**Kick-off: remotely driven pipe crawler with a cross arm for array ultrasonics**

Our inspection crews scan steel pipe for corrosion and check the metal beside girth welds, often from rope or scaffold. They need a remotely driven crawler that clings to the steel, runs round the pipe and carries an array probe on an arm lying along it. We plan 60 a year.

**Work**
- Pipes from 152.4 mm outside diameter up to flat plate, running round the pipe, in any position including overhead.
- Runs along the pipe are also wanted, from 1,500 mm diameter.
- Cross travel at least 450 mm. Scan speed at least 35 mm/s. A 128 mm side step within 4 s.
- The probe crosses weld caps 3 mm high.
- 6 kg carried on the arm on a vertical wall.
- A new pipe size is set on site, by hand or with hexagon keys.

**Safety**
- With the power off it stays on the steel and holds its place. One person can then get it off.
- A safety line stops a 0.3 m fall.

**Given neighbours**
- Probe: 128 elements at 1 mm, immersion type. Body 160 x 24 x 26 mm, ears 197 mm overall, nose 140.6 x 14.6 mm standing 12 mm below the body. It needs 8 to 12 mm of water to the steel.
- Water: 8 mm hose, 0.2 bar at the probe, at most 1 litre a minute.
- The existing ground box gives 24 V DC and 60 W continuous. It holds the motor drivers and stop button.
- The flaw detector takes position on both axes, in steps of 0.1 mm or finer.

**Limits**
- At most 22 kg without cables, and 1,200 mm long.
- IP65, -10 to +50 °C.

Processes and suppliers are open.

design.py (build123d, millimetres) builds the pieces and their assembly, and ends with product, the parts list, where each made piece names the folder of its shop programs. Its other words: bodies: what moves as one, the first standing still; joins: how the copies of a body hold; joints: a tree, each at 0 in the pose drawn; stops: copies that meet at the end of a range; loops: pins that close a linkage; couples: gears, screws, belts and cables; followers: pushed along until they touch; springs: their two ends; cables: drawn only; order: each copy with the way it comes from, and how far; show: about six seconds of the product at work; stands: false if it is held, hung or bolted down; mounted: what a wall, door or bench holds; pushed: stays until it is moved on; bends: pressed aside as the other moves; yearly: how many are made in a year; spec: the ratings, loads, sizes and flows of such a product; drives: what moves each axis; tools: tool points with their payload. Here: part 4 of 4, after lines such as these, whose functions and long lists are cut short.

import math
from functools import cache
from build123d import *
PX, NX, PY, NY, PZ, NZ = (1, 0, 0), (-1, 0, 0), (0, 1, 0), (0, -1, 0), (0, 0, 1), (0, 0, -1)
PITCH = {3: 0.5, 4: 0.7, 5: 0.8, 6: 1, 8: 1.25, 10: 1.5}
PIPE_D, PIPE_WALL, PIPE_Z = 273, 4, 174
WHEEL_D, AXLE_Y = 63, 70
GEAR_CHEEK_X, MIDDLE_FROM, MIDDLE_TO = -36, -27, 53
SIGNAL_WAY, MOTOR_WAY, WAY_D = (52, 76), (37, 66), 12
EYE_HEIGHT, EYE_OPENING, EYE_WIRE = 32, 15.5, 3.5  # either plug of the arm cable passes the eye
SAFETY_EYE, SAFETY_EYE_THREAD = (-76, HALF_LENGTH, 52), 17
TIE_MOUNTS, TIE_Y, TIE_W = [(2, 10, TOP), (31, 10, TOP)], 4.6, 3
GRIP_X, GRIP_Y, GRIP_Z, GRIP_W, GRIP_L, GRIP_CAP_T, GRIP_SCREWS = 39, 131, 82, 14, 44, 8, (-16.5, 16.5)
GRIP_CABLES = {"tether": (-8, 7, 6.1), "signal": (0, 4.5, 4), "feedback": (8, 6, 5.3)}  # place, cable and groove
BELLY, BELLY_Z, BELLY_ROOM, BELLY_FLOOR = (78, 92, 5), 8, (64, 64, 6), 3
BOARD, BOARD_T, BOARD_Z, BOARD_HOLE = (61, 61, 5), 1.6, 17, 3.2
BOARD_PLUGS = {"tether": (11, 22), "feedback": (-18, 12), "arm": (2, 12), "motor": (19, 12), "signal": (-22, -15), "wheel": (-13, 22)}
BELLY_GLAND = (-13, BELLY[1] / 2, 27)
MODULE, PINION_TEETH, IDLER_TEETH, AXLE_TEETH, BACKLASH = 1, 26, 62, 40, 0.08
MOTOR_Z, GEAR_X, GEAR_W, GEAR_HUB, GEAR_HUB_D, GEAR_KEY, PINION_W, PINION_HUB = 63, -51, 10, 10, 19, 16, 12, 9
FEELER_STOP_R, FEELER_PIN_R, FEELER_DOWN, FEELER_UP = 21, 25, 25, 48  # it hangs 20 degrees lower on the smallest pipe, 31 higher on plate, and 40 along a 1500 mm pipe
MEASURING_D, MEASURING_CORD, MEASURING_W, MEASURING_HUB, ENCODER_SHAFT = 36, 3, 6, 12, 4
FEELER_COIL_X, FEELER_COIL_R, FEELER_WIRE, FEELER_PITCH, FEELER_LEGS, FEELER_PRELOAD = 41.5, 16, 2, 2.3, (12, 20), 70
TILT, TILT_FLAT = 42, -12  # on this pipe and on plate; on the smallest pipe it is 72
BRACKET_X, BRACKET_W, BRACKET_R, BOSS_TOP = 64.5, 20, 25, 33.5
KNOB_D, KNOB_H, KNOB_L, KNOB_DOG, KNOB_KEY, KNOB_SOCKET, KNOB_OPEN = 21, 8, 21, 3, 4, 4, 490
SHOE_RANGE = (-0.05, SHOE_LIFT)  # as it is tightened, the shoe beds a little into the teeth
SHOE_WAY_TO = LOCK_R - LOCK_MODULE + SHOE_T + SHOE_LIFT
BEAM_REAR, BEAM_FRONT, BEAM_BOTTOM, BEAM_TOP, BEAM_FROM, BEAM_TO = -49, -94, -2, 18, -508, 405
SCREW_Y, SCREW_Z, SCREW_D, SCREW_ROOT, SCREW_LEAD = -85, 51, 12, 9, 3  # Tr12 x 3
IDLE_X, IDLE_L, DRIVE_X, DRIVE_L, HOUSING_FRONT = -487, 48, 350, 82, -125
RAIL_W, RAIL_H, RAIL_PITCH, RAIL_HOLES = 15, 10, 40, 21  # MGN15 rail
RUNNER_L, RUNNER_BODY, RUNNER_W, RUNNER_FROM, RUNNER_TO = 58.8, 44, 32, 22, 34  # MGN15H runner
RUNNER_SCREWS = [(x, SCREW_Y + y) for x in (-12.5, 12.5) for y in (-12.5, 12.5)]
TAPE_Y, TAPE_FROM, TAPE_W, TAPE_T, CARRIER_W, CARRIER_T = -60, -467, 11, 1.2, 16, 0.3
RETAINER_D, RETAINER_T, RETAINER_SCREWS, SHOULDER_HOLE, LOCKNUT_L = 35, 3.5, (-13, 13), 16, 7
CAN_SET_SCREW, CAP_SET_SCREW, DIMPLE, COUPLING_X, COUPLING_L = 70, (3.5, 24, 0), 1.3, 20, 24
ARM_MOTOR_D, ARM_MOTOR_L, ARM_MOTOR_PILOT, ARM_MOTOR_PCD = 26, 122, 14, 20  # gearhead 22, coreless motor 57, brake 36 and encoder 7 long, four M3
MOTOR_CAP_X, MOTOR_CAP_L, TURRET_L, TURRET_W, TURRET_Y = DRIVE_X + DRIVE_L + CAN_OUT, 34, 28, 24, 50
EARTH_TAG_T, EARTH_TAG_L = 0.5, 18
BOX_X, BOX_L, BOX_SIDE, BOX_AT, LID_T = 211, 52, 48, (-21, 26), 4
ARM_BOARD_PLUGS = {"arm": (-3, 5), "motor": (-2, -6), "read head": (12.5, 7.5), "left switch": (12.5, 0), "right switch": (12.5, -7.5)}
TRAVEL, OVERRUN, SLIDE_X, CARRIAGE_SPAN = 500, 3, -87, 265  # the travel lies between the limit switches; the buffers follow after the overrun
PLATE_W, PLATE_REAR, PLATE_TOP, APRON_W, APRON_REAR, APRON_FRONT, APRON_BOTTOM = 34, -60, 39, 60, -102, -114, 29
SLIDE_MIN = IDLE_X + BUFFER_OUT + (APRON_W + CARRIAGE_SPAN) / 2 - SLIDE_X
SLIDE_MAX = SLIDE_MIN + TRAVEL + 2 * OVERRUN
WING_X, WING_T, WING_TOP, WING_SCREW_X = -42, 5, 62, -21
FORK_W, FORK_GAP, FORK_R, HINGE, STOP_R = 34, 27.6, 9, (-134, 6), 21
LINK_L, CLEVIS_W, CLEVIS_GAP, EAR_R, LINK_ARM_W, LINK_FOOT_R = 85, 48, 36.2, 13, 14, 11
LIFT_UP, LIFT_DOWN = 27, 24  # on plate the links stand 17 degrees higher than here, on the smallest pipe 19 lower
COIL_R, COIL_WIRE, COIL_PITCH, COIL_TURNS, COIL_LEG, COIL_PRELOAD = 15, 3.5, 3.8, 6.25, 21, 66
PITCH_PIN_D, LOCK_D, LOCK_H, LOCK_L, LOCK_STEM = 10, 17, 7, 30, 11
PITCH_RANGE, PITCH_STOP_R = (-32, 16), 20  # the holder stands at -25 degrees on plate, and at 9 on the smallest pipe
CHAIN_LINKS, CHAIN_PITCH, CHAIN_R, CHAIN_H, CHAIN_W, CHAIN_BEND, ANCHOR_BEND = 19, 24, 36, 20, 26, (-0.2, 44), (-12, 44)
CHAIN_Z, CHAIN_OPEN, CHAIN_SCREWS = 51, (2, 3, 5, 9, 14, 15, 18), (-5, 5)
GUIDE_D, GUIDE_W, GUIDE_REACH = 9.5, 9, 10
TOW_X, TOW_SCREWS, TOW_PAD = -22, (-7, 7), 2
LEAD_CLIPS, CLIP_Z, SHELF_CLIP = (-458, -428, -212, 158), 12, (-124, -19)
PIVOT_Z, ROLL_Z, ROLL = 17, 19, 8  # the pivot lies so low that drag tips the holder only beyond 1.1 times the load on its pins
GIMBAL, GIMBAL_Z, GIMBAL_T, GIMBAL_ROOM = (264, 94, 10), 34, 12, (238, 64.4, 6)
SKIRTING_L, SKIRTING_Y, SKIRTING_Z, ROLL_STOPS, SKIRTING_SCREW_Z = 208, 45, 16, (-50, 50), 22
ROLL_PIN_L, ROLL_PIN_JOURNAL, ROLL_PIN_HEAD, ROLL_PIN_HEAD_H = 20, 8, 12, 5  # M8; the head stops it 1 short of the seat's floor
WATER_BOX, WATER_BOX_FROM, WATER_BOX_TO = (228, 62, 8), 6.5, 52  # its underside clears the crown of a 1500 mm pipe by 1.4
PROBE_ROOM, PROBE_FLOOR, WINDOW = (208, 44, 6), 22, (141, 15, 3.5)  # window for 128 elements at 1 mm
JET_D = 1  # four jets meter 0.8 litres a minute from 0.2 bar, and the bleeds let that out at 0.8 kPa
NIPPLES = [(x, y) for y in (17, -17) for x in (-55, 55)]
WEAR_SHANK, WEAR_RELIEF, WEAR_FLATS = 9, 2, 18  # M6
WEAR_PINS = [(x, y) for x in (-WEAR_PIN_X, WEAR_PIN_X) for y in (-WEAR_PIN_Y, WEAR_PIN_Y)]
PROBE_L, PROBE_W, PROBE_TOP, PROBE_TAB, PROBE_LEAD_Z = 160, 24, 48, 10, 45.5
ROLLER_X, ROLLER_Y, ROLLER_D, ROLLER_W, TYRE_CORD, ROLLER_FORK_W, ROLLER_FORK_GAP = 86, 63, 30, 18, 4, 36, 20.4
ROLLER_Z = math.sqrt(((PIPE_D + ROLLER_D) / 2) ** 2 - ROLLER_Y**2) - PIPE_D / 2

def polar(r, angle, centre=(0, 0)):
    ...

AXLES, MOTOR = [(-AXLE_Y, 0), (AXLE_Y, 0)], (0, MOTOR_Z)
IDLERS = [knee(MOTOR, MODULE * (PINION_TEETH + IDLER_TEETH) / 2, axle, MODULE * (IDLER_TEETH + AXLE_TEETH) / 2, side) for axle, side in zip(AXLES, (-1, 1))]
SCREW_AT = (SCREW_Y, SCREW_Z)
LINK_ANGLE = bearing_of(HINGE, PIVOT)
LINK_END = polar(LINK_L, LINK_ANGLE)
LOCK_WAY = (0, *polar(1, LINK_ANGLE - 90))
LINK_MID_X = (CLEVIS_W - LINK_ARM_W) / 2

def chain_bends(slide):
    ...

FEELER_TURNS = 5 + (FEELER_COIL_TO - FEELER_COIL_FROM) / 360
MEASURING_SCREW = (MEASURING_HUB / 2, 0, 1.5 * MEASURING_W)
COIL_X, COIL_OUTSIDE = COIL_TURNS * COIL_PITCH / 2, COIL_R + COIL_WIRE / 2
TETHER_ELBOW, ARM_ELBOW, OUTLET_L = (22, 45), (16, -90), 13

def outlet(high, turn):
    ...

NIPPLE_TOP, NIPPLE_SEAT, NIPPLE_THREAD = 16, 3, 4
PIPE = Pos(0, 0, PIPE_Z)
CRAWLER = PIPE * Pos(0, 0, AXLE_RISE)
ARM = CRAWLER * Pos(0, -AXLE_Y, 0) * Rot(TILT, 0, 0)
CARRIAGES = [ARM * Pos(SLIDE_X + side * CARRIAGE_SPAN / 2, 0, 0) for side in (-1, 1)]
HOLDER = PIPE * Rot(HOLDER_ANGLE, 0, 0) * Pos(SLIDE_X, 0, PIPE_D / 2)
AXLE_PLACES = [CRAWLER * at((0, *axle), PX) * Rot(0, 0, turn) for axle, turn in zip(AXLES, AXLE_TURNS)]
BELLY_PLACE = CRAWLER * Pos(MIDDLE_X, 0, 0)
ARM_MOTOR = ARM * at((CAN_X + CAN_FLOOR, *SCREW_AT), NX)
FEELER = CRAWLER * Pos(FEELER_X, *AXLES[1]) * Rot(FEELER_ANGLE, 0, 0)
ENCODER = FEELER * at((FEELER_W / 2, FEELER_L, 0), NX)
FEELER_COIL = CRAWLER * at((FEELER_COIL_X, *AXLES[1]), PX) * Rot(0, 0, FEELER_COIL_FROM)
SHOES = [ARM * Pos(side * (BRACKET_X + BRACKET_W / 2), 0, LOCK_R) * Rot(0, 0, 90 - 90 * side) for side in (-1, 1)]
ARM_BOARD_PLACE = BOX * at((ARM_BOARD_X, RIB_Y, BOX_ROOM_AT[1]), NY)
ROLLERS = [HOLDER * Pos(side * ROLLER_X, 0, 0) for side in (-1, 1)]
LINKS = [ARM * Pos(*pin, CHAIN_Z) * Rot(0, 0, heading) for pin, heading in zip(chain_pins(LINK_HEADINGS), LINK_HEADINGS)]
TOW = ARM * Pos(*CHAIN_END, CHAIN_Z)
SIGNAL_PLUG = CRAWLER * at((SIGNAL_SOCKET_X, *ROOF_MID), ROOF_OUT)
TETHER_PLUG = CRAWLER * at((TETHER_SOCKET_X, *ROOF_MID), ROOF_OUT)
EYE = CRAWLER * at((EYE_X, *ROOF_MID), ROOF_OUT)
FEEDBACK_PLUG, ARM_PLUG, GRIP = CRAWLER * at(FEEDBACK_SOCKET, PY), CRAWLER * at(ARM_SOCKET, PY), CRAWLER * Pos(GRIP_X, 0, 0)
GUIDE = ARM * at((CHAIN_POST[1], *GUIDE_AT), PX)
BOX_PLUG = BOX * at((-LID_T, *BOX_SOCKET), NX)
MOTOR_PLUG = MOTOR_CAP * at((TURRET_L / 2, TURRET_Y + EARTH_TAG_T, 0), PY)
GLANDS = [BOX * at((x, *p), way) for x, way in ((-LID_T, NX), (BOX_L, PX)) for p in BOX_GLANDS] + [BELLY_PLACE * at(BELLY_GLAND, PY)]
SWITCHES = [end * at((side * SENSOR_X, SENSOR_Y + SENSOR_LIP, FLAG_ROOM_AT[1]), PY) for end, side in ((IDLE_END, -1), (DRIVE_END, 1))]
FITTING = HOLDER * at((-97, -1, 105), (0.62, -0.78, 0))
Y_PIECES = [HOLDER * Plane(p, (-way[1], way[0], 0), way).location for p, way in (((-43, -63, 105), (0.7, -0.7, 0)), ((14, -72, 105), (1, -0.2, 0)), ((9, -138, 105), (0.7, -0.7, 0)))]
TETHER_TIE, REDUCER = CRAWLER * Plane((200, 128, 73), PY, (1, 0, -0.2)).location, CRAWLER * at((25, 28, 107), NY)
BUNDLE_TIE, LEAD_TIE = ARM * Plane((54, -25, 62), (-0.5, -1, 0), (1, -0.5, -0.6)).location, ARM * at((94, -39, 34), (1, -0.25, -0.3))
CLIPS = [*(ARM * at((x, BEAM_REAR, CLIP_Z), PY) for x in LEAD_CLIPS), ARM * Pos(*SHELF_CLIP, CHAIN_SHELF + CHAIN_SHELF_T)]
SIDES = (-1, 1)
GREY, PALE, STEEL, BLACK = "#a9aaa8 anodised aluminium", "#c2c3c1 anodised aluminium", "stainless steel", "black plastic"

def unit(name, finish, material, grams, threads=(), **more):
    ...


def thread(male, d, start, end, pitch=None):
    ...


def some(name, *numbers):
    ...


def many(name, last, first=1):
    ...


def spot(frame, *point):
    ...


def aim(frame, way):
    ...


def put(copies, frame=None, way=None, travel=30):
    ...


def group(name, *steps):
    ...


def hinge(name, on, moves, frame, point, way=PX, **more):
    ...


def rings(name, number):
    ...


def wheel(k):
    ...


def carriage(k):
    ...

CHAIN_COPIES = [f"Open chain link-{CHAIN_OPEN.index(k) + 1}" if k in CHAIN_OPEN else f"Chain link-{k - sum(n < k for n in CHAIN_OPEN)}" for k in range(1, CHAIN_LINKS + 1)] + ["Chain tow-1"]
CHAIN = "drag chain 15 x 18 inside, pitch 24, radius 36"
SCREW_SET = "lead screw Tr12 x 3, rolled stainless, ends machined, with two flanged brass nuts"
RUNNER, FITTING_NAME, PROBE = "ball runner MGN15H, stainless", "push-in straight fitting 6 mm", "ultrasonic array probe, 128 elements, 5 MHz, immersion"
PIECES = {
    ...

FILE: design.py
    "Magnet": unit("neodymium ring magnet N42 55 x 20 x 18, axially magnetised, nickel plated", "nickel", "neodymium", 278),
    "Shaft seal": unit("radial shaft seal 16 x 24 x 5", "black rubber", "rubber NBR", 3),
    "Pinion key": unit("parallel key DIN 6885 A 4 x 4 x 16", STEEL, "steel C45", 2),
    "Gear key": unit("parallel key DIN 6885 A 4 x 4 x 16", STEEL, "steel C45", 2),
    "Wheel key": unit("parallel key DIN 6885 A 4 x 4 x 32, stainless", STEEL, "stainless steel 316", 4),
    **{name: unit("flanged polymer bush 6 x 8 x 6", "#3a3a3a plastic", "acetal (POM)", 0.3) for name in ("Link bush", "Pitch bush", "Roll bush", "Roller bush")},
    "Lead screw": unit(SCREW_SET, STEEL, "stainless steel 304", 600, [thread(True, 8, (0, 0, DRIVE_X + 10), (0, 0, DRIVE_X + COUPLING_X - 0.5), 1)]),
    "Lead nut": unit(SCREW_SET, "brass", "brass C360", 48),
    "Locknut": unit("self-locking hexagon bearing nut M8 x 1, 13 across flats", "blackened steel", "steel C45", 4, [thread(False, 8, (0, 0, 0), (0, 0, LOCKNUT_L), 1)]),
    "Coupling": unit("bellows clamp coupling 6 to 6, 1 N m", "aluminium", "aluminium 7075-T6", 14),
    "Rail": unit("linear rail MGN15, stainless", STEEL, "stainless steel 420", 880),
    "Runner": unit(RUNNER, STEEL, "stainless steel 420", 84, [thread(False, 3, (x, y - SCREW_Y, RUNNER_TO - BEAM_TOP), (x, y - SCREW_Y, RUNNER_TO - BEAM_TOP - 4.5)) for x, y in RUNNER_SCREWS]),
    "Runner cap": unit(RUNNER, BLACK, "acetal (POM)", 3),
    "Carrier tape": unit("double-sided polyimide tape 16 mm", "#c8643a plastic", "PET", 5),
    # The scale passes 32 mm from the magnet wheels, so it is read inductively
    "Scale tape": unit("inductive scale tape 11 mm, copper pattern of 3 mm pitch under a black cover", "#2c2f33 plastic", "PET", 18),
    "Read head": unit("inductive read head 5 V for 3 mm pitch, air gap 0.2 to 0.6 mm, potted", GREY, "aluminium 6061-T6", 18),
    "Buffer": unit("rubber buffer 8 x 5", "grey rubber", "rubber NBR", 0.3),
    "Limit switch": unit("inductive proximity switch, smooth 8 mm barrel, flush, range 2 mm, 24 V, normally closed", STEEL, "stainless steel 303", 7),
    "Signal socket": unit("push-pull socket size 0, 6 poles, IP68", "chrome", "brass C360", 5, [thread(True, 9, (0, 0, 0), (0, 0, -7), 0.5)]),
    "Signal plug": unit("push-pull plug size 0, 6 poles, IP68", "chrome", "brass C360", 8),
    "Tether socket": unit("push-pull socket size 2, keys at 120 degrees, 8 poles 7 A, IP68", "chrome", "brass C360", 13, [thread(True, 15, (0, 0, 0), (0, 0, -9), 1)]),
    "Feedback socket": unit("push-pull socket size 2, keys at 90 degrees, 16 poles, IP68", "chrome", "brass C360", 13, [thread(True, 15, (0, 0, 0), (0, 0, -9), 1)]),
    "Socket": unit("push-pull socket size 1, keys at 60 degrees, 14 poles 2 A, IP68", "chrome", "brass C360", 9, [thread(True, 12, (0, 0, 0), (0, 0, -9), 1)]),
    "Motor socket": unit("push-pull socket size 1, keys at 120 degrees, 8 poles 3 A, IP68", "chrome", "brass C360", 9, [thread(True, 12, (0, 0, 0), (0, 0, -9), 1)]),
    "Tether plug": unit("push-pull elbow plug size 2, keys at 120 degrees, outlet set in eight steps, 8 poles 7 A, IP68", "chrome", "brass C360", 34),
    "Feedback plug": unit("push-pull plug size 2, short, keys at 90 degrees, 16 poles, IP68", "chrome", "brass C360", 26),
    "Arm plug": unit("push-pull elbow plug size 1, keys at 60 degrees, 14 poles 2 A, IP68", "chrome", "brass C360", 20),
    "Box plug": unit("push-pull plug size 1, keys at 60 degrees, 14 poles 2 A, IP68", "chrome", "brass C360", 32),
    "Motor plug": unit("push-pull plug size 1, slim, keys at 120 degrees, 8 poles 3 A, IP68", "chrome", "brass C360", 26),
    "Earth tag": unit("crimp earthing tag for an M12 socket", "nickel", "brass C260", 1),
    "Release plug": unit("blanking grommet for an 8 mm hole in 3 mm sheet", "grey rubber", "rubber EPDM", 0.5),
    "Plug boot": unit("bend relief for a size 1 plug", "black rubber", "TPU", 1.5),
    "Gland": unit("cable gland M8, for one cable of 2 to 4 mm", "#e4e0d0 plastic", "PA6", 2, [thread(True, 8, (0, 0, 0), (0, 0, -5))]),
    "Eye bolt": unit("eye bolt M6, stainless, as a cable guide", "chrome", "stainless steel 316", 14, [thread(True, 6, (0, 0, 0), (0, 0, -6))]),
    "Safety eye": unit("lifting eye bolt DIN 580 M10, stainless", STEEL, "stainless steel 316", 95, [thread(True, 10, (0, 0, 0), (0, 0, -SAFETY_EYE_THREAD))]),
    "Hose guide": unit("P-clip 9.5 mm", BLACK, "PA6", 0.6),
    "Tie mount": unit("cable tie mount 20 x 20", "#b8b6ae plastic", "PA6", 1.2),
    **{name: unit("cable tie 3.6 mm", "white plastic", "PA6", 0.4) for name in ("Tether tie", "Bundle tie", "Lead tie", "Mount tie")},
    **{name: unit("self-adhesive cable tie mount 11 x 11", "white plastic", "PA6", 0.4) for name in ("Hose clip", "Lead clip")},
    **{name: unit(CHAIN, "#4c4f52 plastic", "PA6-GF30", 4.5) for name in ("Chain anchor", "Chain link", "Open chain link", "Chain tow")},
    "Probe": unit(PROBE, "#b6b6ba steel", "stainless steel 304", 330),
    "Probe boot": unit(PROBE, "black rubber", "TPU", 1),
    "Nipple": unit("push-in fitting M5 for 4 mm tube, round, with sealing ring and 2.5 mm hexagon socket", "nickel", "brass C360", 3, [thread(True, 5, (0, 0, 0), (0, 0, -NIPPLE_THREAD))]),
    "Push fitting": unit(FITTING_NAME, "#1c2430 plastic", "PBT-GF30", 5),
    "Push collar": unit(FITTING_NAME, "#7f9cf0 plastic", "acetal (POM)", 0.6),
    "Hose reducer": unit("push-in reducer 8 to 6 mm", "nickel", "brass C360", 6),
    "Y piece": unit("barbed Y piece for 4 and 6 mm tube", "#e6eaea plastic", "PP", 0.8),
}
PIECES["Thumb screw"]["threads"] = [thread(True, 8, (0, 0, KNOB_DOG), (0, 0, KNOB_L - KNOB_H - 3))]
PIECES["Lock screw"]["threads"] = [thread(True, 4, (0, 0, 1), (0, 0, LOCK_L - LOCK_H - LOCK_STEM - 3))]
PIECES["Arm bracket"]["threads"] = [thread(False, 8, *((BRACKET_W / 2, 0, z) for z in (SHOE_WAY_TO, BOSS_TOP)))]
PIECES["Roll pin"]["threads"] = [thread(True, 8, (0, 0, ROLL_PIN_JOURNAL), (0, 0, ROLL_PIN_L - 2))]
PIECES["Gimbal frame"]["threads"] = [thread(False, 8, (0, side * SKIRTING_Y, ROLL_Z), (0, side * GIMBAL_ROOM[1] / 2, ROLL_Z)) for side in SIDES]
PIECES["Wear pin"]["threads"] = [thread(True, 6, (0, 0, WEAR_RELIEF), (0, 0, WEAR_SHANK))]
PIECES["Water box"]["threads"] = [thread(False, 6, (*p, WATER_BOX_FROM), (*p, WATER_BOX_FROM + WEAR_SHANK + 1.5)) for p in WEAR_PINS]
PIECES["Measuring wheel"]["threads"] = [thread(False, 3, MEASURING_SCREW, (ENCODER_SHAFT / 2, 0, MEASURING_SCREW[2]))]
for name, side in (("Left link", -1), ("Right link", 1)):
    PIECES[name]["threads"] = [thread(False, 4, *((side * LINK_MID_X, *polar(r, LINK_ANGLE - 90, LINK_END)) for r in (PITCH_PIN_D / 2, LINK_FOOT_R)))]

HANDS, HUBS = ("left", "right"), many("Toothed hub", 2) + many("Hub", 2)

BODIES = {
    "pipe": ["Pipe-1"],
    "chassis": ["Gear housing-1", "Gear cheek-1", "Motor housing-1", "Right cheek-1", "Motor pod-1", "Side cover-1", "Motor cover-1", "Release plug-1", *many("Cover gasket", 2), *many("Cover screw", 8), *many("Cheek screw", 8),
                *many("Gear case screw", 5), *many("Pod screw", 4), *many("Left dowel", 2), *many("Right dowel", 2), "Belly box-1", "Belly gasket-1", *many("Belly screw", 4), "Gland-5", "Junction board-1",
                *many("Board screw", 4), "Drive motor-1", *many("Gearhead screw", 4), *many("Idler pin", 2), *many("Idler bearing inner", 4), "Axle tube-1", "Rear tube-1", *many("Toothed hub", 2), *many("Hub", 2),
                *many("Hub dowel", 2), *many("Hub screw", 16), *many("Axle bearing outer", 4), *many("Shaft seal", 4), "Feeler stop-1", "Feeler spring-1", "Signal socket-1", "Signal plug-1", "Tether socket-1",
                "Feedback socket-1", "Socket-1", "Tether plug-1", "Feedback plug-1", "Arm plug-1", "Eye bolt-1", "Safety eye-1", "Cable bracket-1", *many("Cable bracket screw", 2), "Cable cap-1",
                *many("Cable cap screw", 2), *many("Tie mount", 2), *many("Tie mount screw", 2), *many("Mount tie", 2),
                "Tether tie-1", "Hose reducer-1"],  # tie and reducer hang on the bundle, and are counted to the chassis
    "pinion": ["Drive shaft-1", "Pinion key-1", "Pinion-1", "Shaft cap-5", "Shaft cap screw-5"],
    "front idler": ["Idler-1", *some("Idler bearing outer", 1, 2)],
    "rear idler": ["Idler-2", *some("Idler bearing outer", 3, 4)],
    "front axle": ["Axle-1", "Axle gear-1", "Gear key-1", "Gear spacer-1", *wheel(1), *wheel(2)],
    "rear axle": ["Axle-2", "Axle gear-2", "Gear key-2", "Gear spacer-2", *wheel(3), *wheel(4)],
    "arm": ["Beam-1", *many("Arm bracket", 2), "Saddle-1", *many("Saddle dowel", 4), "Chain bracket-1", *many("Left bracket screw", 2), *many("Right bracket screw", 2), *many("Saddle screw", 2),
            "Beam foot-1", *many("Foot screw", 4), "Rail-1", *many("Rail screw", RAIL_HOLES), "Carrier tape-1", "Scale tape-1", "Tape clamp-1", *many("Tape clamp screw", 2), "Idle housing-1",
            "Drive housing-1", *many("Housing screw", 3), *many("Buffer", 2), *many("Limit switch", 2), *many("Switch set screw", 2), *many("Fixed bearing outer", 2), "Screw bearing outer-1",
            "Bearing retainer-1", *many("Retainer screw", 2), "Motor can-1", "Can set screw-1", "Arm motor-1", *many("Arm motor screw", 4), "Motor cap-1", "Encoder box-1", "Encoder lid-1",
            *many("Lid screw", 4), *many("Box screw", 2), *many("Gland", 4), "Arm board-1", *many("Arm board screw", 2), "Socket-2", "Motor socket-1", "Box plug-1", "Motor plug-1", "Plug boot-1",
            "Chain anchor-1", *many("Anchor screw", 2), "Lid gasket-1", "Can seal-1", "Cap seal-1", "Cap set screw-1", *many("Access plug", 2), *many("Lead clip", len(CLIPS)), "Bundle tie-1", "Lead tie-1",
            *many("Tilt bush", 4), "Hose guide-1", "Hose guide screw-1", "Earth tag-1"],
    **{f"{side} {body}": [f"{name}-{k}"] for k, side in enumerate(HANDS, 1) for body, name in (("knob", "Thumb screw"), ("shoe", "Lock shoe"))},
    "screw": ["Lead screw-1", *many("Fixed bearing inner", 2), "Screw bearing inner-1", "Locknut-1", "Coupling-1", "Arm motor shaft-1"],
    "feeler": ["Feeler arm-1", "Feeler bush-1", "Feeler pin-1", "Encoder-1"],
    "measuring wheel": ["Encoder shaft-1", "Measuring wheel-1", "Measuring tyre-1", "Wheel set screw-1"],
    "carriage": [*carriage(1), *carriage(2), "Read head-1", *many("Read head screw", 2), *many("Tow screw", 2)],
    "links": ["Left link-1", "Right link-1", *many("Link bush", 4), *many("Pitch pin", 2), *many("Lock screw", 2), *many("Pitch stop screw", 2)],
    "gimbal": ["Gimbal frame-1", *many("Pitch bush", 2), *many("Roll pin", 2), *many("Roll stop screw", 2), *many("Roller fork", 2), *many("Fork screw", 2), *many("Roller pin", 2)],
    "left roller": ["Roller-1", "Tyre-1", *some("Roller bush", 1, 2)],
    "right roller": ["Roller-2", "Tyre-2", *some("Roller bush", 3, 4)],
    "water box": ["Water box-1", *many("Roll bush", 2), "Skirt-1", *many("Wear pin", 4), "Probe gasket-1", "Probe-1", "Probe boot-1", *many("Probe clamp", 2), *many("Clamp screw", 4), *many("Nipple", 4),
                  "Push fitting-1", *many("Push collar", 2), *many("Y piece", 3)],  # the fittings hang on their hoses, and are counted to the box
    **{f"chain {k}": [copy] for k, copy in enumerate(CHAIN_COPIES, 1)},
}

JOINS = [
    *([f"Idler pin-{k}", "Gear cheek-1", "press"] for k in (1, 2)),
    *([f"{name}-{k}", host, "press"] for name, host in (("Left dowel", "Gear cheek-1"), ("Right dowel", "Right cheek-1")) for k in (1, 2)),
    *([f"Hub dowel-{k}", f"Toothed hub-{k}", "press"] for k in (1, 2)),
    *([copy, "Saddle-1", "press"] for copy in many("Saddle dowel", 4)),
    # Only the ring that turns against its load is tight. An axle's journals are drawn at their nominal size, and toleranced k5
    *([f"Idler bearing outer-{k}", f"Idler-{(k + 1) // 2}", "press"] for k in range(1, 5)),
    *([f"Shaft seal-{k}", hub, "press"] for k, hub in enumerate(HUBS, 1)),
    *([f"Axle bearing inner-{k}", f"Axle-{(k + 1) // 2}", "press"] for k in range(1, 5)),
    # A plug latches in its socket, and lets go when its sleeve is pulled
    *([plug, socket, "press"] for plug, socket in (*((f"{name} plug-1", f"{name} socket-1") for name in ("Signal", "Tether", "Feedback", "Motor")), ("Arm plug-1", "Socket-1"), ("Box plug-1", "Socket-2"))),
    ["Release plug-1", "Motor cover-1", "press"],
    *([f"Mount tie-{k}", f"Tie mount-{k}", "linked"] for k in (1, 2)),
    *([f"Tilt bush-{k}", f"Arm bracket-{2 - k % 2}", "press"] for k in range(1, 5)),
    ["Plug boot-1", "Box plug-1", "glue"],
    ["Carrier tape-1", "Beam-1", "glue"], ["Scale tape-1", "Carrier tape-1", "glue"],
    ["Buffer-1", "Idle housing-1", "glue"], ["Buffer-2", "Drive housing-1", "glue"],
    ["Screw bearing outer-1", "Idle housing-1", "press"],
    ["Coupling-1", "Lead screw-1", "clamp"], ["Coupling-1", "Arm motor shaft-1", "clamp"],
    *([copy, host, "glue"] for copy, host in zip(many("Lead clip", len(CLIPS)), ["Beam-1"] * len(LEAD_CLIPS) + ["Chain bracket-1"])),
    ["Feeler pin-1", "Feeler arm-1", "press"], ["Feeler bush-1", "Feeler arm-1", "press"], ["Feeler stop-1", "Right cheek-1", "press"],
    *([f"Hose clip-{k}", f"Nut block-{k}", "glue"] for k in (1, 2)),
    *([f"Link pin-{k}", f"Carriage plate-{k}", "press"] for k in (1, 2)),
    *([f"Link bush-{k}", "Left link-1" if k < 3 else "Right link-1", "press"] for k in range(1, 5)),
    *([copy, "Gimbal frame-1", "press"] for copy in many("Pitch bush", 2)),
    *([f"Roller pin-{k}", f"Roller fork-{k}", "press"] for k in (1, 2)),
    *([f"Roller bush-{k}", f"Roller-{(k + 1) // 2}", "press"] for k in range(1, 5)),
    *([copy, "Water box-1", "press"] for copy in many("Roll bush", 2)),
    ["Skirt-1", "Water box-1", "glue"],
]

UNLOCKED = {f"{side} knob": KNOB_OPEN for side in HANDS}
RAISED = {**UNLOCKED, "tilt": -36}

JOINTS = [
    # No pin makes this axis: the magnets keep the wheels on the pipe, overhead too, and press them on for the drive
    hinge("travel", "pipe", "chassis", PIPE, (0, 0, 0), range=[-180, 180], lifts_off=True),
    hinge("front axle", "chassis", "front axle", CRAWLER, (0, *AXLES[0])),
    hinge("rear axle", "chassis", "rear axle", CRAWLER, (0, *AXLES[1])),
    hinge("front idler", "chassis", "front idler", CRAWLER, (GEAR_X + GEAR_W / 2, *IDLERS[0])),
    hinge("rear idler", "chassis", "rear idler", CRAWLER, (GEAR_X + GEAR_W / 2, *IDLERS[1])),
    hinge("pinion", "chassis", "pinion", CRAWLER, (MIDDLE_FROM, *MOTOR)),
    hinge("tilt", "chassis", "arm", ARM, (0, 0, 0), range=[TILT_FLAT - TILT, 0], holds_by=["Lock shoe-1", "Toothed hub-1"], after=UNLOCKED),
    *({**hinge(f"{side} knob", "arm", f"{side} knob", shoe, (0, 0, 0), PZ, range=[0, KNOB_OPEN]), "type": "screw", "pitch": PITCH[8]} for side, shoe in zip(HANDS, SHOES)),
    *({**hinge(f"{side} shoe", "arm", f"{side} shoe", shoe, (0, 0, 0), PZ, range=list(SHOE_RANGE)), "type": "slide"} for side, shoe in zip(HANDS, SHOES)),
    {"name": "slide", "type": "slide", "on": "arm", "moves": "carriage", "at": spot(ARM, SLIDE_X, SCREW_Y, RUNNER_FROM), "axis": list(PX), "range": [SLIDE_MIN, SLIDE_MAX]},
    hinge("screw", "arm", "screw", ARM, (DRIVE_X, *SCREW_AT)),
    hinge("feeler", "chassis", "feeler", FEELER, (0, 0, 0), range=[0, FEELER_UP], holds_by="load"),
    hinge("measuring wheel", "feeler", "measuring wheel", ENCODER, (0, 0, 0), NZ),
    hinge("lift", "carriage", "links", ARM, (SLIDE_X, *HINGE), range=[-LIFT_UP, LIFT_DOWN], holds_by="load", after=RAISED),
    hinge("pitch", "links", "gimbal", HOLDER, (0, 0, PIVOT_Z), range=list(PITCH_RANGE), holds_by="load", after=RAISED),
    hinge("roll", "gimbal", "water box", HOLDER, (0, 0, ROLL_Z), PY, range=[-ROLL, ROLL], holds_by="load", after=RAISED),
    hinge("left roller", "gimbal", "left roller", ROLLERS[0], (0, ROLLER_Y, ROLLER_Z)),
    hinge("right roller", "gimbal", "right roller", ROLLERS[1], (0, ROLLER_Y, ROLLER_Z)),
    *(hinge(f"chain {k}", f"chain {k - 1}" if k > 1 else "arm", f"chain {k}", link, (0, 0, 0), PZ, limp=True, range=[round(end - bend, 1) for end in (CHAIN_BEND if k > 1 else ANCHOR_BEND)])
      for k, (link, bend) in enumerate(zip([*LINKS, TOW], chain_bends(0)), 1)),
]

COUPLES = [
    *({"follows": joint, "drive": "front axle", "ratio": WHEEL_D / d, "between": [copy, "Pipe-1"], "friction": True, "planet": True}
      for joint, copy, d in (("travel", "Pole ring-1", PIPE_D), ("left roller", "Tyre-1", ROLLER_D), ("right roller", "Tyre-2", ROLLER_D), ("measuring wheel", "Measuring tyre-1", MEASURING_D))),
    {"follows": "front idler", "drive": "front axle", "ratio": -AXLE_TEETH / IDLER_TEETH, "between": ["Idler-1", "Axle gear-1"]},
    {"follows": "pinion", "drive": "front idler", "ratio": -IDLER_TEETH / PINION_TEETH, "between": ["Pinion-1", "Idler-1"]},
    {"follows": "rear idler", "drive": "pinion", "ratio": -PINION_TEETH / IDLER_TEETH, "between": ["Idler-2", "Pinion-1"]},
    {"follows": "rear axle", "drive": "rear idler", "ratio": -IDLER_TEETH / AXLE_TEETH, "between": ["Axle gear-2", "Idler-2"]},
    *({"follows": "screw", "drive": "slide", "ratio": -360 / SCREW_LEAD, "between": ["Lead screw-1", nut], "unit": True} for nut in many("Lead nut", 2)),
]


def step_across(start, end, steps):
    """The arm's step to the next band, with the drag chain rolling along; three of its hinges take up the slack."""
    moves = []
    for slide in (start + (end - start) * k / steps for k in range(1, steps + 1)):
        bends = {f"chain {k}": round(now - drawn, 2) for k, (now, drawn) in enumerate(zip(chain_bends(slide), chain_bends(0)), 1) if k not in (1, 3, len(CHAIN_COPIES))}
        moves.append({"move": {"slide": slide, **bends}, "seconds": 0.2, "steady": True})
    return moves


SHOW = [{"move": {"front axle": -260}, "seconds": 1.6}, *step_across(0, 126, 6), {"move": {"front axle": 0}, "seconds": 1.6}, *step_across(126, 252, 6), {"move": {"lift": -26}, "seconds": 0.7}]


def way_points(body, frame, *points):
    """Points of a cable on a body; a point of six numbers also gives the cable's direction there."""
    return [(body, Vector(spot(frame, *p[:3])), Vector(aim(frame, p[3:])) if p[3:] else None) for p in points]


def cable(d, finish, *stretches):
    points = [p for stretch in stretches for p in stretch]
    through = []
    for before, (body, here, way), after in zip([points[0], *points], points, [*points[1:], points[-1]]):
        legs = [leg.normalized() for leg in (here - before[1], after[1] - here) if leg.length]
        way = way if way is not None else sum(legs, Vector())
        through.append([body, list(here), [round(v, 4) for v in way.normalized()]])
    return {"d": d, "finish": finish, "through": through}


def on_crawler(*points):
    return way_points("chassis", CRAWLER, *points)


def on_arm(*points):
    return way_points("arm", ARM, *points)


def on_holder(*points):
    return way_points("water box", HOLDER, *points)


def to_board(plug):
    return way_points("chassis", BELLY_PLACE, (*BOARD_PLUGS[plug], BOARD_Z + BOARD_T, *NZ))


def through_chain(lane):
    return [p for k, link in enumerate(LINKS, 1) for p in way_points(f"chain {k}", link, (CHAIN_PITCH / 2, 0, lane, *PX))]


def through_gland(body, k):
    return way_points(body, GLANDS[k], (0, 0, 15, *NZ), (0, 0, -5, *NZ))


def to_arm_board(plug):
    return way_points("arm", ARM_BOARD_PLACE, (*ARM_BOARD_PLUGS[plug], BOARD_T + 12, *NZ), (*ARM_BOARD_PLUGS[plug], BOARD_T, *NZ))


def in_clip(k):
    return way_points("arm", CLIPS[k], (0, 0, 3.3, *PX))


def out_of_y(k, side):
    return way_points("water box", Y_PIECES[k] * Rot(0, 25 * side, 0), (0, 0, 13, *PZ))


def into_y(k):
    return way_points("water box", Y_PIECES[k], (0, 0, -11, *PZ))


def to_nipple(k):
    return on_holder(*((*NIPPLES[k], PROBE_FLOOR + z, *NZ) for z in (NIPPLE_TOP, NIPPLE_SEAT + 2)))


def through_guide(lane):
    return way_points("arm", GUIDE, *((GUIDE_REACH + lane, side * GUIDE_W / 2, GUIDE_D / 2 + 1, *PY) for side in SIDES))


def through_tie(lane):
    return way_points("chassis", TETHER_TIE, *((*lane, side * TIE_W / 2, *PZ) for side in SIDES))


def umbilical(name, start, lane, *onward):
    """A cable from its plug through its groove in the clamp, and on in its lane of the tied bundle."""
    y, d, _ = GRIP_CABLES[name]
    clamped = way_points("chassis", GRIP, *((side * GRIP_W / 2, GRIP_Y + y, GRIP_Z, *PX) for side in SIDES))
    return cable(d, LEAD, start, clamped, through_tie(lane), on_crawler(*onward))


def backward(points):
    return [(body, here, way * -1 if way is not None else None) for body, here, way in points[::-1]]


LEAD, HOSE = "black rubber", "#e4e4e0 plastic"

# Supply: the ground box holds the fuse, both motor drivers and a latching stop button, which cuts the drivers and lets both brakes close.
# Two screened cables, 10 m long, reach it. The tether has eight cores of 0.5 mm2 and carries only power: a motor loses 1.2 V in it, 1.8 at its peak.
# The feedback cable has eight twisted pairs: seven RS-422 channels, and the limit line with its return.
#   24 V, 0.6 A from the ground box, by the tether and F1: both brakes, limit switches and the 5 V regulator
#   5 V, 0.4 A from U1 on the junction board: both encoders, Hall sensors, read head, the buffer U2 and the line drivers U3 and U4
#   Drive motor, 24 V, 1.7 A, 2.5 A peak: driver 1, tether, J1, J3, motor lead
#   Its Hall sensors: motor lead, J3, filters, U3, J6, feedback cable. They close the speed loop, and the ground box stops if their count and the measuring wheel's disagree
#   Brake, 24 V, 0.25 A: the ground box's brake output, tether, J1, J3, motor lead; D2 takes its kick
#   Arm motor, 24 V, 1.2 A, 2.4 A peak: driver 2, whose output chokes smooth it, tether, J1, J2, arm cable with two poles to each motor core, arm board, arm motor cable
#   Its brake, 24 V, 0.2 A: the same brake output, tether, J1, J2, arm cable, arm board, arm motor cable; D3 takes its kick. Both drivers are live while the brakes are open
#   Its encoder: four more poles of the motor plug, arm board, arm cable, J2, filters, U4, J6, feedback cable
#   Limit switches, normally closed, in series: their leads, arm board, arm cable, J2, J6, the ground box's limit input
#   Read head: its lead, arm board, arm cable, J2, filters, U2, J4, signal cable to the flaw detector
#   Wheel encoder: its lead, J5, U2, J4 and the signal cable; also U4, J6 and the feedback cable
#   Earth: a lead from the tag under the motor socket ties the arm motor's screen to the flaw detector's earth
#   Probe: its own coaxial cable to the flaw detector. Water: hose from the pump, reducer, drag chain, push fitting, three Y pieces, four nipples
# A socket is screwed in by its hexagon with its pigtail loose. Pigtails, and leads that pass a gland, then have their crimped ends clicked into keyed JST plugs.
CABLES = [
    # Tether, feedback cable, signal cable and arm cable
    umbilical("tether", way_points("chassis", TETHER_PLUG * outlet(*TETHER_ELBOW), (0, 0, OUTLET_L, *PZ)), (-3.7, -2.55), (295, 122, 63), (403, 122, 63), (509, 124, 79), (588, 124, 109)),

    umbilical("feedback", way_points("chassis", FEEDBACK_PLUG, (0, 0, 32, *PZ)) + on_crawler((2, 130, 71)), (4.65, -1.55), (299, 136, 56), (409, 138, 50), (517, 138, 62), (596, 138, 91)),
    umbilical("signal", way_points("chassis", SIGNAL_PLUG, (0, 0, 16, *PZ)) + on_crawler((-42, 91, 114), (-4, 118, 103)), (1.25, -5.6), (298, 129, 54), (408, 130, 46), (514, 130, 62), (596, 130, 84)),
    cable(6, LEAD, way_points("chassis", ARM_PLUG * outlet(*ARM_ELBOW), (0, 0, OUTLET_L, *PZ)), way_points("chassis", EYE, (0, 0, EYE_HEIGHT, 0, -1, 0.3)), on_crawler((33, 52, 121), (34, 14, 106), (30, -26, 104), (25, -64, 98)),
          way_points("arm", BUNDLE_TIE, (-2, 0, 0, *PZ)), on_arm((97, -28, 41)), way_points("arm", BOX_PLUG, (0, 0, 64, *NZ), (0, 0, 48, *NZ))),
    # Inside the crawler
    cable(4.5, "red plastic", way_points("chassis", TETHER_PLUG, (0, 0, -9, *NZ)), on_crawler((0, 40, 62), (18, 27, 42)), to_board("tether")),
    cable(3.5, "grey plastic", way_points("chassis", FEEDBACK_PLUG, (0, 0, -9, *NZ)), on_crawler((-9, 38, 52), (-6, 17, 36)), to_board("feedback")),
    cable(3.5, "blue plastic", way_points("chassis", ARM_PLUG, (0, 0, -9, *NZ)), on_crawler((30, 40, 55), (24, 20, 40), (16, 13, 29)), to_board("arm")),
    cable(2.2, "grey plastic", way_points("chassis", SIGNAL_PLUG, (0, 0, -7, *NZ)), on_crawler((-48, *SIGNAL_WAY, *PX), (-29, *SIGNAL_WAY, *PX), (-19, 36, 58), (-14, 18, 42), (-10, -8, 34)), to_board("signal")),
    cable(3.5, "red plastic", on_crawler((90, 20, MOTOR_Z, *PY), (72, *MOTOR_WAY, *NX), (52, *MOTOR_WAY, *NX), (38, 27, 49), (33, 14, 33)), to_board("motor")),
    # Read head, through the drag chain
    cable(3.2, LEAD, way_points("carriage", CARRIAGES[1], (WING_X, TAPE_Y, 30, *NX), (-140, TAPE_Y, 27), (-205, TAPE_Y - 3, 29)), way_points("carriage", CARRIAGES[0], (36, -50, 41), (10, -48, 47, *NX)), backward(through_chain(-4)),
          on_arm((-143, 14, 47, *PX), (-125, 8, 61)), through_guide(-3.1), on_arm((-108, -2, 113), (-44, 3, 112), (-6, -5, 104), (24, -25, 82)), way_points("arm", BUNDLE_TIE, (2.7, -1.7, 0, *PZ)),
          way_points("arm", LEAD_TIE, (0, 1.5, 0, *PZ)), on_arm((140, -37, 28)), through_gland("arm", 0), to_arm_board("read head")),
    # Limit switches
    cable(2.5, LEAD, way_points("arm", SWITCHES[0], (0, 0, 26, *PZ), (0, 0, 37, *PZ)), on_arm((-506, -62, 26), (-503, -47, 22), (-482, -44, 14)), in_clip(0), in_clip(1), in_clip(2), on_arm((-190, -39, 18), (-155, -23, 36)),
          in_clip(4), on_arm((-95, -20, 41), (-60, -21, 40), (5, -20, 50), (34, -20, 63)), way_points("arm", BUNDLE_TIE, (2.9, 1.9, 0, *PZ)), way_points("arm", LEAD_TIE, (0, -1.7, 0, *PZ)), on_arm((128, -44, 18)), in_clip(3),
          through_gland("arm", 1), on_arm((BOX_X + 20, -35, 17), (BOX_X + 33, -34, 22)), to_arm_board("left switch")),
    cable(2.5, LEAD, way_points("arm", SWITCHES[1], (0, 0, 26, *PZ), (0, 0, 66, *PZ)), on_arm((345, -32, 22), (312, -30, 18)), through_gland("arm", 3), to_arm_board("right switch")),
    # Arm motor with its encoder, and the earth lead
    cable(4, LEAD, way_points("arm", MOTOR_PLUG, (0, 0, 56, *PZ)), on_arm((MOTOR_CAP_X - 1, 54, 49), (MOTOR_CAP_X - 21, 43, 46), (420, 12, 38), (391, -20, 32), (355, -27, 31), (312, -35, 29)), through_gland("arm", 2), to_arm_board("motor")),
    cable(2.8, "red plastic", way_points("arm", MOTOR_PLUG, (0, 0, -9, *NZ), (0, 0, -28, *NZ)), way_points("arm", ARM_MOTOR, (13.4, 0, 4 - ARM_MOTOR_L, *NZ))),
    cable(3, LEAD, way_points("arm", MOTOR_PLUG, (EARTH_TAG_L + 2, 0, 1.8, *PX)), on_arm((MOTOR_CAP_X + 50, -19, 49), (MOTOR_CAP_X + 68, -10, 48))),
    cable(3, "blue plastic", way_points("arm", BOX_PLUG, (0, 0, -9, *NZ)), to_arm_board("arm")[1:]),
    # Wheel encoder
    cable(3, LEAD, way_points("feeler", ENCODER, (0, 0, -15, *NZ)), on_crawler((68, 108, -18), (62, 116, 12), (34, 108, 30), (6, 84, 28)), through_gland("chassis", 4),
          way_points("chassis", BELLY_PLACE, (BELLY_GLAND[0], BELLY_ROOM[1] / 2, BELLY_GLAND[2], *NY)), to_board("wheel")),
    # Probe
    cable(7.5, LEAD, on_holder((PROBE_L / 2 + 16, 0, PROBE_LEAD_Z, *PX), (PROBE_L / 2 + 34, 0, PROBE_LEAD_Z, *PX), (152, 22, 56), (214, 44, 52), (351, 51, 28), (447, 59, 5), (547, 86, -11), (636, 125, -25))),
    # Water
    cable(8, "#9a9a9e plastic", on_crawler((587, 132, 121), (507, 132, 96), (423, 132, 83), (296, 130, 70)), backward(through_tie((0, 4))), on_crawler((118, 116, 96), (66, 90, 110), (34, 54, 108)),
          way_points("chassis", REDUCER, (0, 0, 0, *PZ), (0, 0, 8, *PZ))),
    cable(6, HOSE, way_points("chassis", REDUCER, (0, 0, 10, *PZ), (0, 0, 18, *PZ)), on_crawler((21, -14, 108)), on_arm((-62, 7, 146), (-108, 0, 141)), backward(through_guide(1.7)), on_arm((-127, 11, 70), (-145, 14, 54, *NX)),
          through_chain(4), way_points("carriage", CARRIAGES[0], (-8, -45, 55), (11, -42, 66), (12, -60, 81), (0, -88, 73), (4, -144, 67)), on_holder((-115, 49, 101)), way_points("water box", FITTING, (0, 0, 0, *PZ), (0, 0, 14, *PZ))),
    cable(6, HOSE, way_points("water box", FITTING, (0, 0, 28, *PZ), (0, 0, 42, *PZ)), into_y(0)),
    cable(6, HOSE, out_of_y(0, 1), into_y(1)),
    cable(6, HOSE, out_of_y(0, -1), into_y(2)),
    cable(4, HOSE, out_of_y(1, -1), on_holder((58, -80, 108), (84, -54, 112), (92, 0, 112), (74, 23, 88)), to_nipple(1)),
    cable(4, HOSE, out_of_y(1, 1), on_holder((56, -66, 103), (66, -38, 92), (57, -19, 68)), to_nipple(3)),
    cable(4, HOSE, out_of_y(2, -1), on_holder((38, -156, 110), (62, -115, 115), (68, -59, 118), (45, -9, 112), (-7, 20, 92), (-48, 19, 64)), to_nipple(0)),
    cable(4, HOSE, out_of_y(2, 1), on_holder((50, -134, 108), (72, -85, 102), (76, -38, 100), (44, -10, 84), (-7, -10, 70), (-45, -15, 62)), to_nipple(2)),
]


def fit_wheel(k):
    out = (SIDES[(k + 1) % 2], 0, 0)
    key_way = AXLE_PLACES[(k - 1) // 2]
    return [put(rings("Axle", k), CRAWLER, out, 70), put(f"Seal sleeve-{k}", CRAWLER, out, 70), put(f"Shaft seal-{k}", CRAWLER, out, 70), put(f"Wheel key-{k}", key_way, PX, 4),
            group(f"wheel {k}", put(f"Pole ring-{k}"), put(f"Magnet-{k}", CRAWLER, out), put(f"Magnet sleeve-{k}", CRAWLER, out), put(f"Pole ring-{k + 4}", CRAWLER, out)),
            put(f"@wheel {k}", CRAWLER, out, 60), put(f"Shaft cap-{k}", CRAWLER, out), put(f"Shaft cap screw-{k}", CRAWLER, out)]


def fit_carriage(k):
    pair, link = (2 * k - 1, 2 * k), ("Left link-1", "Right link-1")[k - 1]
    return [group(f"link {k}", put(link), put(f"Link bush-{pair[0]}", ARM, PX, 8), put(f"Link bush-{pair[1]}", ARM, NX, 8)),
            group(f"spring {k}", put(f"Link spring-{k}"), put(f"Spring sleeve-{k}", ARM, PX)),
            group(f"carriage {k}", put([f"Runner-{k}", *some("Runner cap", *pair)]), put(f"Carriage plate-{k}", ARM, PZ), put(many("Runner screw", 4 * k, 4 * k - 3), ARM, PZ),
                  put(f"Flag-{k}", ARM, NZ), put(some("Flag screw", *pair), ARM, NZ), put(f"@link {k}", ARM, NY), put(f"@spring {k}", ARM, NY, 45), put(f"Link pin-{k}", ARM, PX, 60),
                  put(f"Stop pin-{k}", ARM, PX, 60), put(f"Stop set screw-{k}", ARM, NZ, 10), put(f"Nut block-{k}", ARM, PZ), put(some("Block screw", *pair), ARM, PZ, 40), put(f"Lead nut-{k}", ARM, PX), put(some("Nut screw", *pair), ARM, PX),
                  put(f"Hose clip-{k}", ARM, PZ))]


def fit_roller(k):
    return [group(f"roller {k}", put(f"Roller-{k}"), put(f"Roller bush-{2 * k - 1}", HOLDER, NX), put(f"Roller bush-{2 * k}", HOLDER, PX), put(f"Tyre-{k}", HOLDER, PX)),
            group(f"roller fork {k}", put(f"Roller fork-{k}"), put(f"@roller {k}", HOLDER, PY), put(f"Roller pin-{k}", HOLDER, PX, 45))]


def plug_in(socket, plug, frame):
    return [put(socket, frame, PZ, 15), put(plug, frame, PZ, 15)]


ORDER = [
    *(group(f"idler {k}", put(f"Idler-{k}"), put(rings("Idler", 2 * k), CRAWLER, PX), put(rings("Idler", 2 * k - 1), CRAWLER, NX)) for k in (1, 2)),
    *(group(f"axle {k}", put(f"Axle-{k}"), put(f"Gear key-{k}", AXLE_PLACES[k - 1], PX), put(f"Axle gear-{k}", CRAWLER, NX, 100), put(f"Gear spacer-{k}", CRAWLER, NX, 100)) for k in (1, 2)),
    # The inner tilt bush goes on before its hub is screwed to the gear housing or the right cheek
    *(group(f"toothed hub {k}", put(f"Toothed hub-{k}"), put(f"Hub dowel-{k}", CRAWLER, way), put(f"Tilt bush-{k}", CRAWLER, way)) for k, way in ((1, PX), (2, NX))),
    group("gear case", put("Gear housing-1"), put("@toothed hub 1", CRAWLER, NX), put("Hub-1", CRAWLER, NX), put(many("Hub screw", 8), CRAWLER, PX)),
    group("right side", put("Right cheek-1"), put([*many("Right dowel", 2), "Feeler stop-1"], CRAWLER, NX, 35), put("@toothed hub 2", CRAWLER, PX), put("Hub-2", CRAWLER, PX),
          put(many("Hub screw", 16, 9), CRAWLER, NX)),
    group("belly", put("Belly box-1"), put("Junction board-1", CRAWLER, PZ), put(many("Board screw", 4), CRAWLER, PZ), put("Belly gasket-1", CRAWLER, PZ), put("Gland-5", CRAWLER, PY)),
    *fit_carriage(1), *fit_carriage(2), *fit_roller(1), *fit_roller(2),
    # The cap's pigtail is plugged on to the motor before the cap is pushed home
    group("motor cap", put("Motor cap-1"), put("Earth tag-1", MOTOR_PLUG, PZ), *plug_in("Motor socket-1", "Motor plug-1", MOTOR_PLUG)),
    group("arm motor", put("Motor can-1"), put("Can seal-1", ARM, NX, 10), put("Cap seal-1", ARM, PX, 10), put(["Arm motor-1", "Arm motor shaft-1"], ARM, PX, 140), put(many("Arm motor screw", 4), ARM, NX),
          put("@motor cap", ARM, PX, 40), put("Cap set screw-1", ARM, PY, 100)),
    # The locknut is tightened on the bench, and goes into the housing with screw and bearings
    group("lead screw", put("Lead screw-1"), put("Bearing retainer-1", ARM, PX, 40), put(rings("Fixed", 1), ARM, PX, 40), put(rings("Fixed", 2), ARM, PX, 40), put("Locknut-1", ARM, PX)),
    group("screw drive", put("Drive housing-1"), put("@lead screw", ARM, NX, 40), put(many("Retainer screw", 2), ARM, NX), put("Coupling-1", ARM, PX, 70), put("@arm motor", ARM, PX, 60),
          put("Can set screw-1", ARM, NZ, 40), put(many("Access plug", 2), ARM, PY), put("Buffer-2", ARM, NX, 10), put("Limit switch-2", ARM, PY, 80), put("Switch set screw-2", ARM, NZ)),
    group("idle end", put("Idle housing-1"), put(rings("Screw", 1), ARM, PX), put("Buffer-1", ARM, PX), put("Limit switch-1", ARM, PY, 50), put("Switch set screw-1", ARM, NZ)),
    group("measuring wheel", put("Measuring wheel-1"), put("Measuring tyre-1", CRAWLER, PX)),
    group("feeler", put("Feeler arm-1"), put("Feeler bush-1", CRAWLER, NX), put("Feeler pin-1", CRAWLER, PX), put(["Encoder-1", "Encoder shaft-1"], CRAWLER, PX, 40), put("@measuring wheel", CRAWLER, NX),
          put("Wheel set screw-1", ENCODER, PX), put("Feeler spring-1", CRAWLER, PX)),
    group("box lid", put("Encoder lid-1"), put(many("Gland", 2), ARM, NX), *plug_in("Socket-2", "Box plug-1", BOX_PLUG), put("Plug boot-1", ARM, NX), put("Arm board-1", ARM, NY), put(many("Arm board screw", 2), ARM, NY)),
    group("encoder box", put("Encoder box-1"), put(many("Gland", 4, 3), ARM, PX), put("Lid gasket-1", ARM, NX), put("@box lid", ARM, NX, 55), put(many("Lid screw", 4), ARM, NX)),
    *(group(f"bracket {k}", put(f"Arm bracket-{k}"), put(f"Thumb screw-{k}", ARM, PZ), put(f"Lock shoe-{k}", ARM, (-side, 0, 0)), put(f"Tilt bush-{k + 2}", ARM, (side, 0, 0)))
      for k, side in enumerate(SIDES, 1)),
    group("chain bracket", put("Chain bracket-1"), put("Hose guide-1", ARM, PX), put("Hose guide screw-1", ARM, PX)),
    group("saddle", put("Saddle-1"), put(many("Saddle dowel", 2), ARM, NX), put(many("Saddle dowel", 4, 3), ARM, PX)),
    group("cross arm", put("Beam-1"), put("Beam foot-1", ARM, NZ), put(many("Foot screw", 4), ARM, NZ), put("Rail-1", ARM, PZ), put(many("Rail screw", RAIL_HOLES), ARM, PZ), put("Carrier tape-1", ARM, PZ),
          put("Scale tape-1", ARM, PZ), put("Tape clamp-1", ARM, PZ), put(many("Tape clamp screw", 2), ARM, PZ), put("@encoder box", ARM, PY), put(many("Box screw", 2), ARM, NY, 60),
          put("@carriage 1", ARM, PX, 680), put("@carriage 2", ARM, PX, 420), put("Read head-1", ARM, PY), put(many("Read head screw", 2), ARM, PY), put("@screw drive", ARM, PX, 920),
          put(some("Housing screw", 2, 3), ARM, NY, 45), put("@idle end", ARM, NX, 40), put("Housing screw-1", ARM, NY, 45), put(many("Lead clip", len(LEAD_CLIPS)), ARM, PY)),
    group("probe", put(["Probe-1", "Probe boot-1"]), put("Probe clamp-2", HOLDER, PX, 40)),
    group("drive", put(["Drive motor-1", "Drive shaft-1"]), put("Pinion key-1", CRAWLER, PY)),
    group("water box", put("Water box-1"), put("Roll bush-1", HOLDER, NY), put("Roll bush-2", HOLDER, PY), put(many("Wear pin", 4), HOLDER, NZ), put("Skirt-1", HOLDER, NZ), put(many("Nipple", 4), HOLDER, PZ, 40),
          put("Probe gasket-1", HOLDER, PZ, 40), put("@probe", HOLDER, PZ, 50), put("Probe clamp-1", HOLDER, PZ, 40), put(many("Clamp screw", 4), HOLDER, PZ, 40)),
    group("holder", put("Gimbal frame-1"), put("Pitch bush-1", HOLDER, NX), put("Pitch bush-2", HOLDER, PX), put("@water box", HOLDER, PZ, 60), put("Roll pin-1", HOLDER, NY), put("Roll pin-2", HOLDER, PY),
          put(many("Roll stop screw", 2), HOLDER, PY), put(["@roller fork 1"], HOLDER, PY), put(["@roller fork 2"], HOLDER, PY), put(many("Fork screw", 2), HOLDER, PY)),
    group("scanner", put("Gear cheek-1"), put(many("Left dowel", 2), CRAWLER, PX), put("@drive", CRAWLER, PX, 40), put(many("Gearhead screw", 4), CRAWLER, NX), put("Motor housing-1", CRAWLER, PX, 150),
          put(many("Cheek screw", 4), CRAWLER, NX), put("Pinion-1", CRAWLER, NX), put("Shaft cap-5", CRAWLER, NX), put("Shaft cap screw-5", CRAWLER, NX),
          put(["Axle tube-1", "Rear tube-1"], CRAWLER, PX), put("@feeler", CRAWLER, PX, 50), put("@right side", CRAWLER, PX, 70), put(many("Cheek screw", 8, 5), CRAWLER, PX), put("Motor pod-1", CRAWLER, PX, 60), put(many("Pod screw", 4), CRAWLER, PX, 60),
          put(many("Idler pin", 2), CRAWLER, NX), put("@idler 1", CRAWLER, NX), put("@idler 2", CRAWLER, NX), put("@axle 1", CRAWLER, NX, 200), put("@axle 2", CRAWLER, NX, 200),
          put("@gear case", CRAWLER, NX, 110), put(many("Gear case screw", 5), CRAWLER, NX, 90),
          *plug_in("Signal socket-1", "Signal plug-1", SIGNAL_PLUG), *plug_in("Tether socket-1", "Tether plug-1", TETHER_PLUG), *plug_in("Feedback socket-1", "Feedback plug-1", FEEDBACK_PLUG),
          put("Eye bolt-1", EYE, PZ), *plug_in("Socket-1", "Arm plug-1", ARM_PLUG),  # the finished arm cable is threaded through the eye, box plug first
          put("Safety eye-1", CRAWLER, PY), put("Cable bracket-1", CRAWLER, PY), put(many("Cable bracket screw", 2), CRAWLER, PY), put("Cable cap-1", CRAWLER, PZ), put(many("Cable cap screw", 2), CRAWLER, PZ),
          put(many("Tie mount", 2), CRAWLER, PZ), put(many("Tie mount screw", 2), CRAWLER, PZ), {"put": ["@belly"], "path": [[0, 0, -2], [0, -7, 0], [0, 0, -50]]}, put(many("Belly screw", 4), CRAWLER, NZ, 40),
          *(step for k, cover, out in ((1, "Side cover-1", NX), (2, "Motor cover-1", PX))
            for step in (put(f"Cover gasket-{k}", CRAWLER, out), put(cover, CRAWLER, out), put(many("Cover screw", 4 * k, 4 * k - 3), CRAWLER, out))), put("Release plug-1", CRAWLER, PX),
          put("@bracket 1", CRAWLER, NX, 80), {"put": ["@saddle"], "path": [aim(ARM, (10, 0, 0)), aim(ARM, (0, -40, 0))]}, put("@bracket 2", CRAWLER, PX, 80),
          put(many("Right bracket screw", 2), ARM, PX, 40), put("@chain bracket", ARM, NY, 70),
          put(many("Left bracket screw", 2), ARM, NX, 50), put(f"Lead clip-{len(CLIPS)}", ARM, PZ), *(step for k in range(1, 5) for step in fit_wheel(k)),
          {"put": ["@cross arm"], "path": [aim(ARM, (0, -80, 0))]}, put(many("Saddle screw", 2), ARM, PZ, 40),
          put("Chain anchor-1", ARM, PY), put(many("Anchor screw", 2), ARM, PY), put("Chain tow-1", ARM, PY), put(many("Tow screw", 2), ARM, PY),
          # The chain comes whole, and its links snap on to the end brackets
          *({"put": [copy], "in_place": "opened"} for copy in CHAIN_COPIES[:-1]),
          put("@holder", HOLDER, NY, 150), put("Pitch pin-1", HOLDER, NX, 40), put("Pitch pin-2", HOLDER, PX, 40), put(many("Lock screw", 2), ARM, LOCK_WAY),
          put("Pitch stop screw-1", ARM, NX, 40), put("Pitch stop screw-2", ARM, PX, 40),
          put(["Push fitting-1", *many("Push collar", 2)], HOLDER, PZ), put(many("Y piece", 3), HOLDER, PZ), put("Hose reducer-1", CRAWLER, PZ), {"put": ["Tether tie-1", "Bundle tie-1", "Lead tie-1", *many("Mount tie", 2)], "in_place": "tied"}),
    put("Pipe-1"),
    put("@scanner", ARM, PZ, 200),
]

product = {
    "name": "Magnetic pipe crawler with ultrasonic cross arm",
    "yearly": 60,
    "pieces": PIECES,
    "bodies": BODIES,
    "joins": JOINS,
    "joints": JOINTS,
    "couples": COUPLES,
    "followers": [{"joint": f"{side} shoe", "between": [f"Lock shoe-{k}", f"Thumb screw-{k}"], "pushed": True} for k, side in enumerate(HANDS, 1)],
    "loops": [{"between": [f"chain {len(CHAIN_COPIES)}", "carriage"], "at": spot(CARRIAGES[0], x, PLATE_REAR + TOW_PAD, CHAIN_Z), "axis": aim(ARM, PY)} for x in TOW_SCREWS],
    "stops": [{"joint": "slide", "at": SLIDE_MIN, "between": ["Carriage plate-1", "Buffer-1"]}, {"joint": "slide", "at": SLIDE_MAX, "between": ["Carriage plate-2", "Buffer-2"]},
              *({"joint": "lift", "at": end, "between": ["Left link-1", "Stop pin-1"]} for end in (-LIFT_UP, LIFT_DOWN)),
              *({"joint": "pitch", "at": end, "between": ["Gimbal frame-1", "Pitch stop screw-1"]} for end in PITCH_RANGE),
              *({"joint": f"{side} shoe", "at": end, "between": [f"Lock shoe-{k}", f"{name}-{k}"]} for k, side in enumerate(HANDS, 1) for end, name in zip(SHOE_RANGE, ("Toothed hub", "Arm bracket"))),
              {"joint": "feeler", "at": FEELER_UP, "between": ["Feeler arm-1", "Feeler stop-1"]},
              *({"joint": "roll", "at": side * ROLL, "between": ["Water box-1", "Roll stop screw-1"]} for side in SIDES)],
    "bends": [["Skirt-1", "Pipe-1"]],  # the foam is drawn free; the pipe squeezes it by 25% along its sides and 38% at its ends
    "springs": [{"copy": "Feeler spring-1", "from": ["chassis", spot(FEELER_COIL, FEELER_COIL_R, -FEELER_LEGS[0], 0)],
                 "to": ["feeler", spot(FEELER_COIL * Rot(0, 0, 360 * FEELER_TURNS), FEELER_COIL_R, FEELER_LEGS[1], FEELER_TURNS * FEELER_PITCH)]},
                *({"copy": f"Link spring-{k}", "from": ["carriage", spot(c, COIL_X, HINGE[0] + COIL_R, HINGE[1] + COIL_LEG)], "to": ["links", spot(c, -COIL_X, HINGE[0] - COIL_LEG, HINGE[1] - COIL_R)]} for k, c in enumerate(CARRIAGES, 1))],
    "cables": CABLES,
    "order": ORDER,
    # 0.096 N m x 240 x 0.65 gives 15 N m at the axles, and 71 degrees a second are 39 mm/s; 0.045 N m x 5.2 x 0.27 on a 3 mm lead gives 130 N
    "drives": [{"joint": "front axle", "by": ["Drive motor-1", "Drive shaft-1"], "rated": 15, "peak": 22, "speed": 71, "brake": True},
               {"joint": "slide", "by": ["Arm motor-1", "Arm motor shaft-1"], "rated": 130, "peak": 260, "speed": 40, "brake": True}],
    # The 6 kg hang on the carriages' link pins, where holders are fitted; the sprung holder carries only its probe
    "tools": [{"on": "Link pin-2", "at": spot(CARRIAGES[1], 0, *HINGE), "payload_kg": 6}],
    "show": SHOW,
    "stands": False,
    "mounted": ["Pipe-1"],
    "spec": {"grams": 18000 + 26100,
             "volts": 24, "watts": 60, "ip": 65,
             "flows": [{"of": "water", "bar": 0.2, "in": spot(HOLDER, *NIPPLES[0], PROBE_FLOOR + NIPPLE_SEAT + 1), "out": spot(HOLDER, 0, 0, WATER_BOX_FROM + 1), "bore": JET_D}]},
}
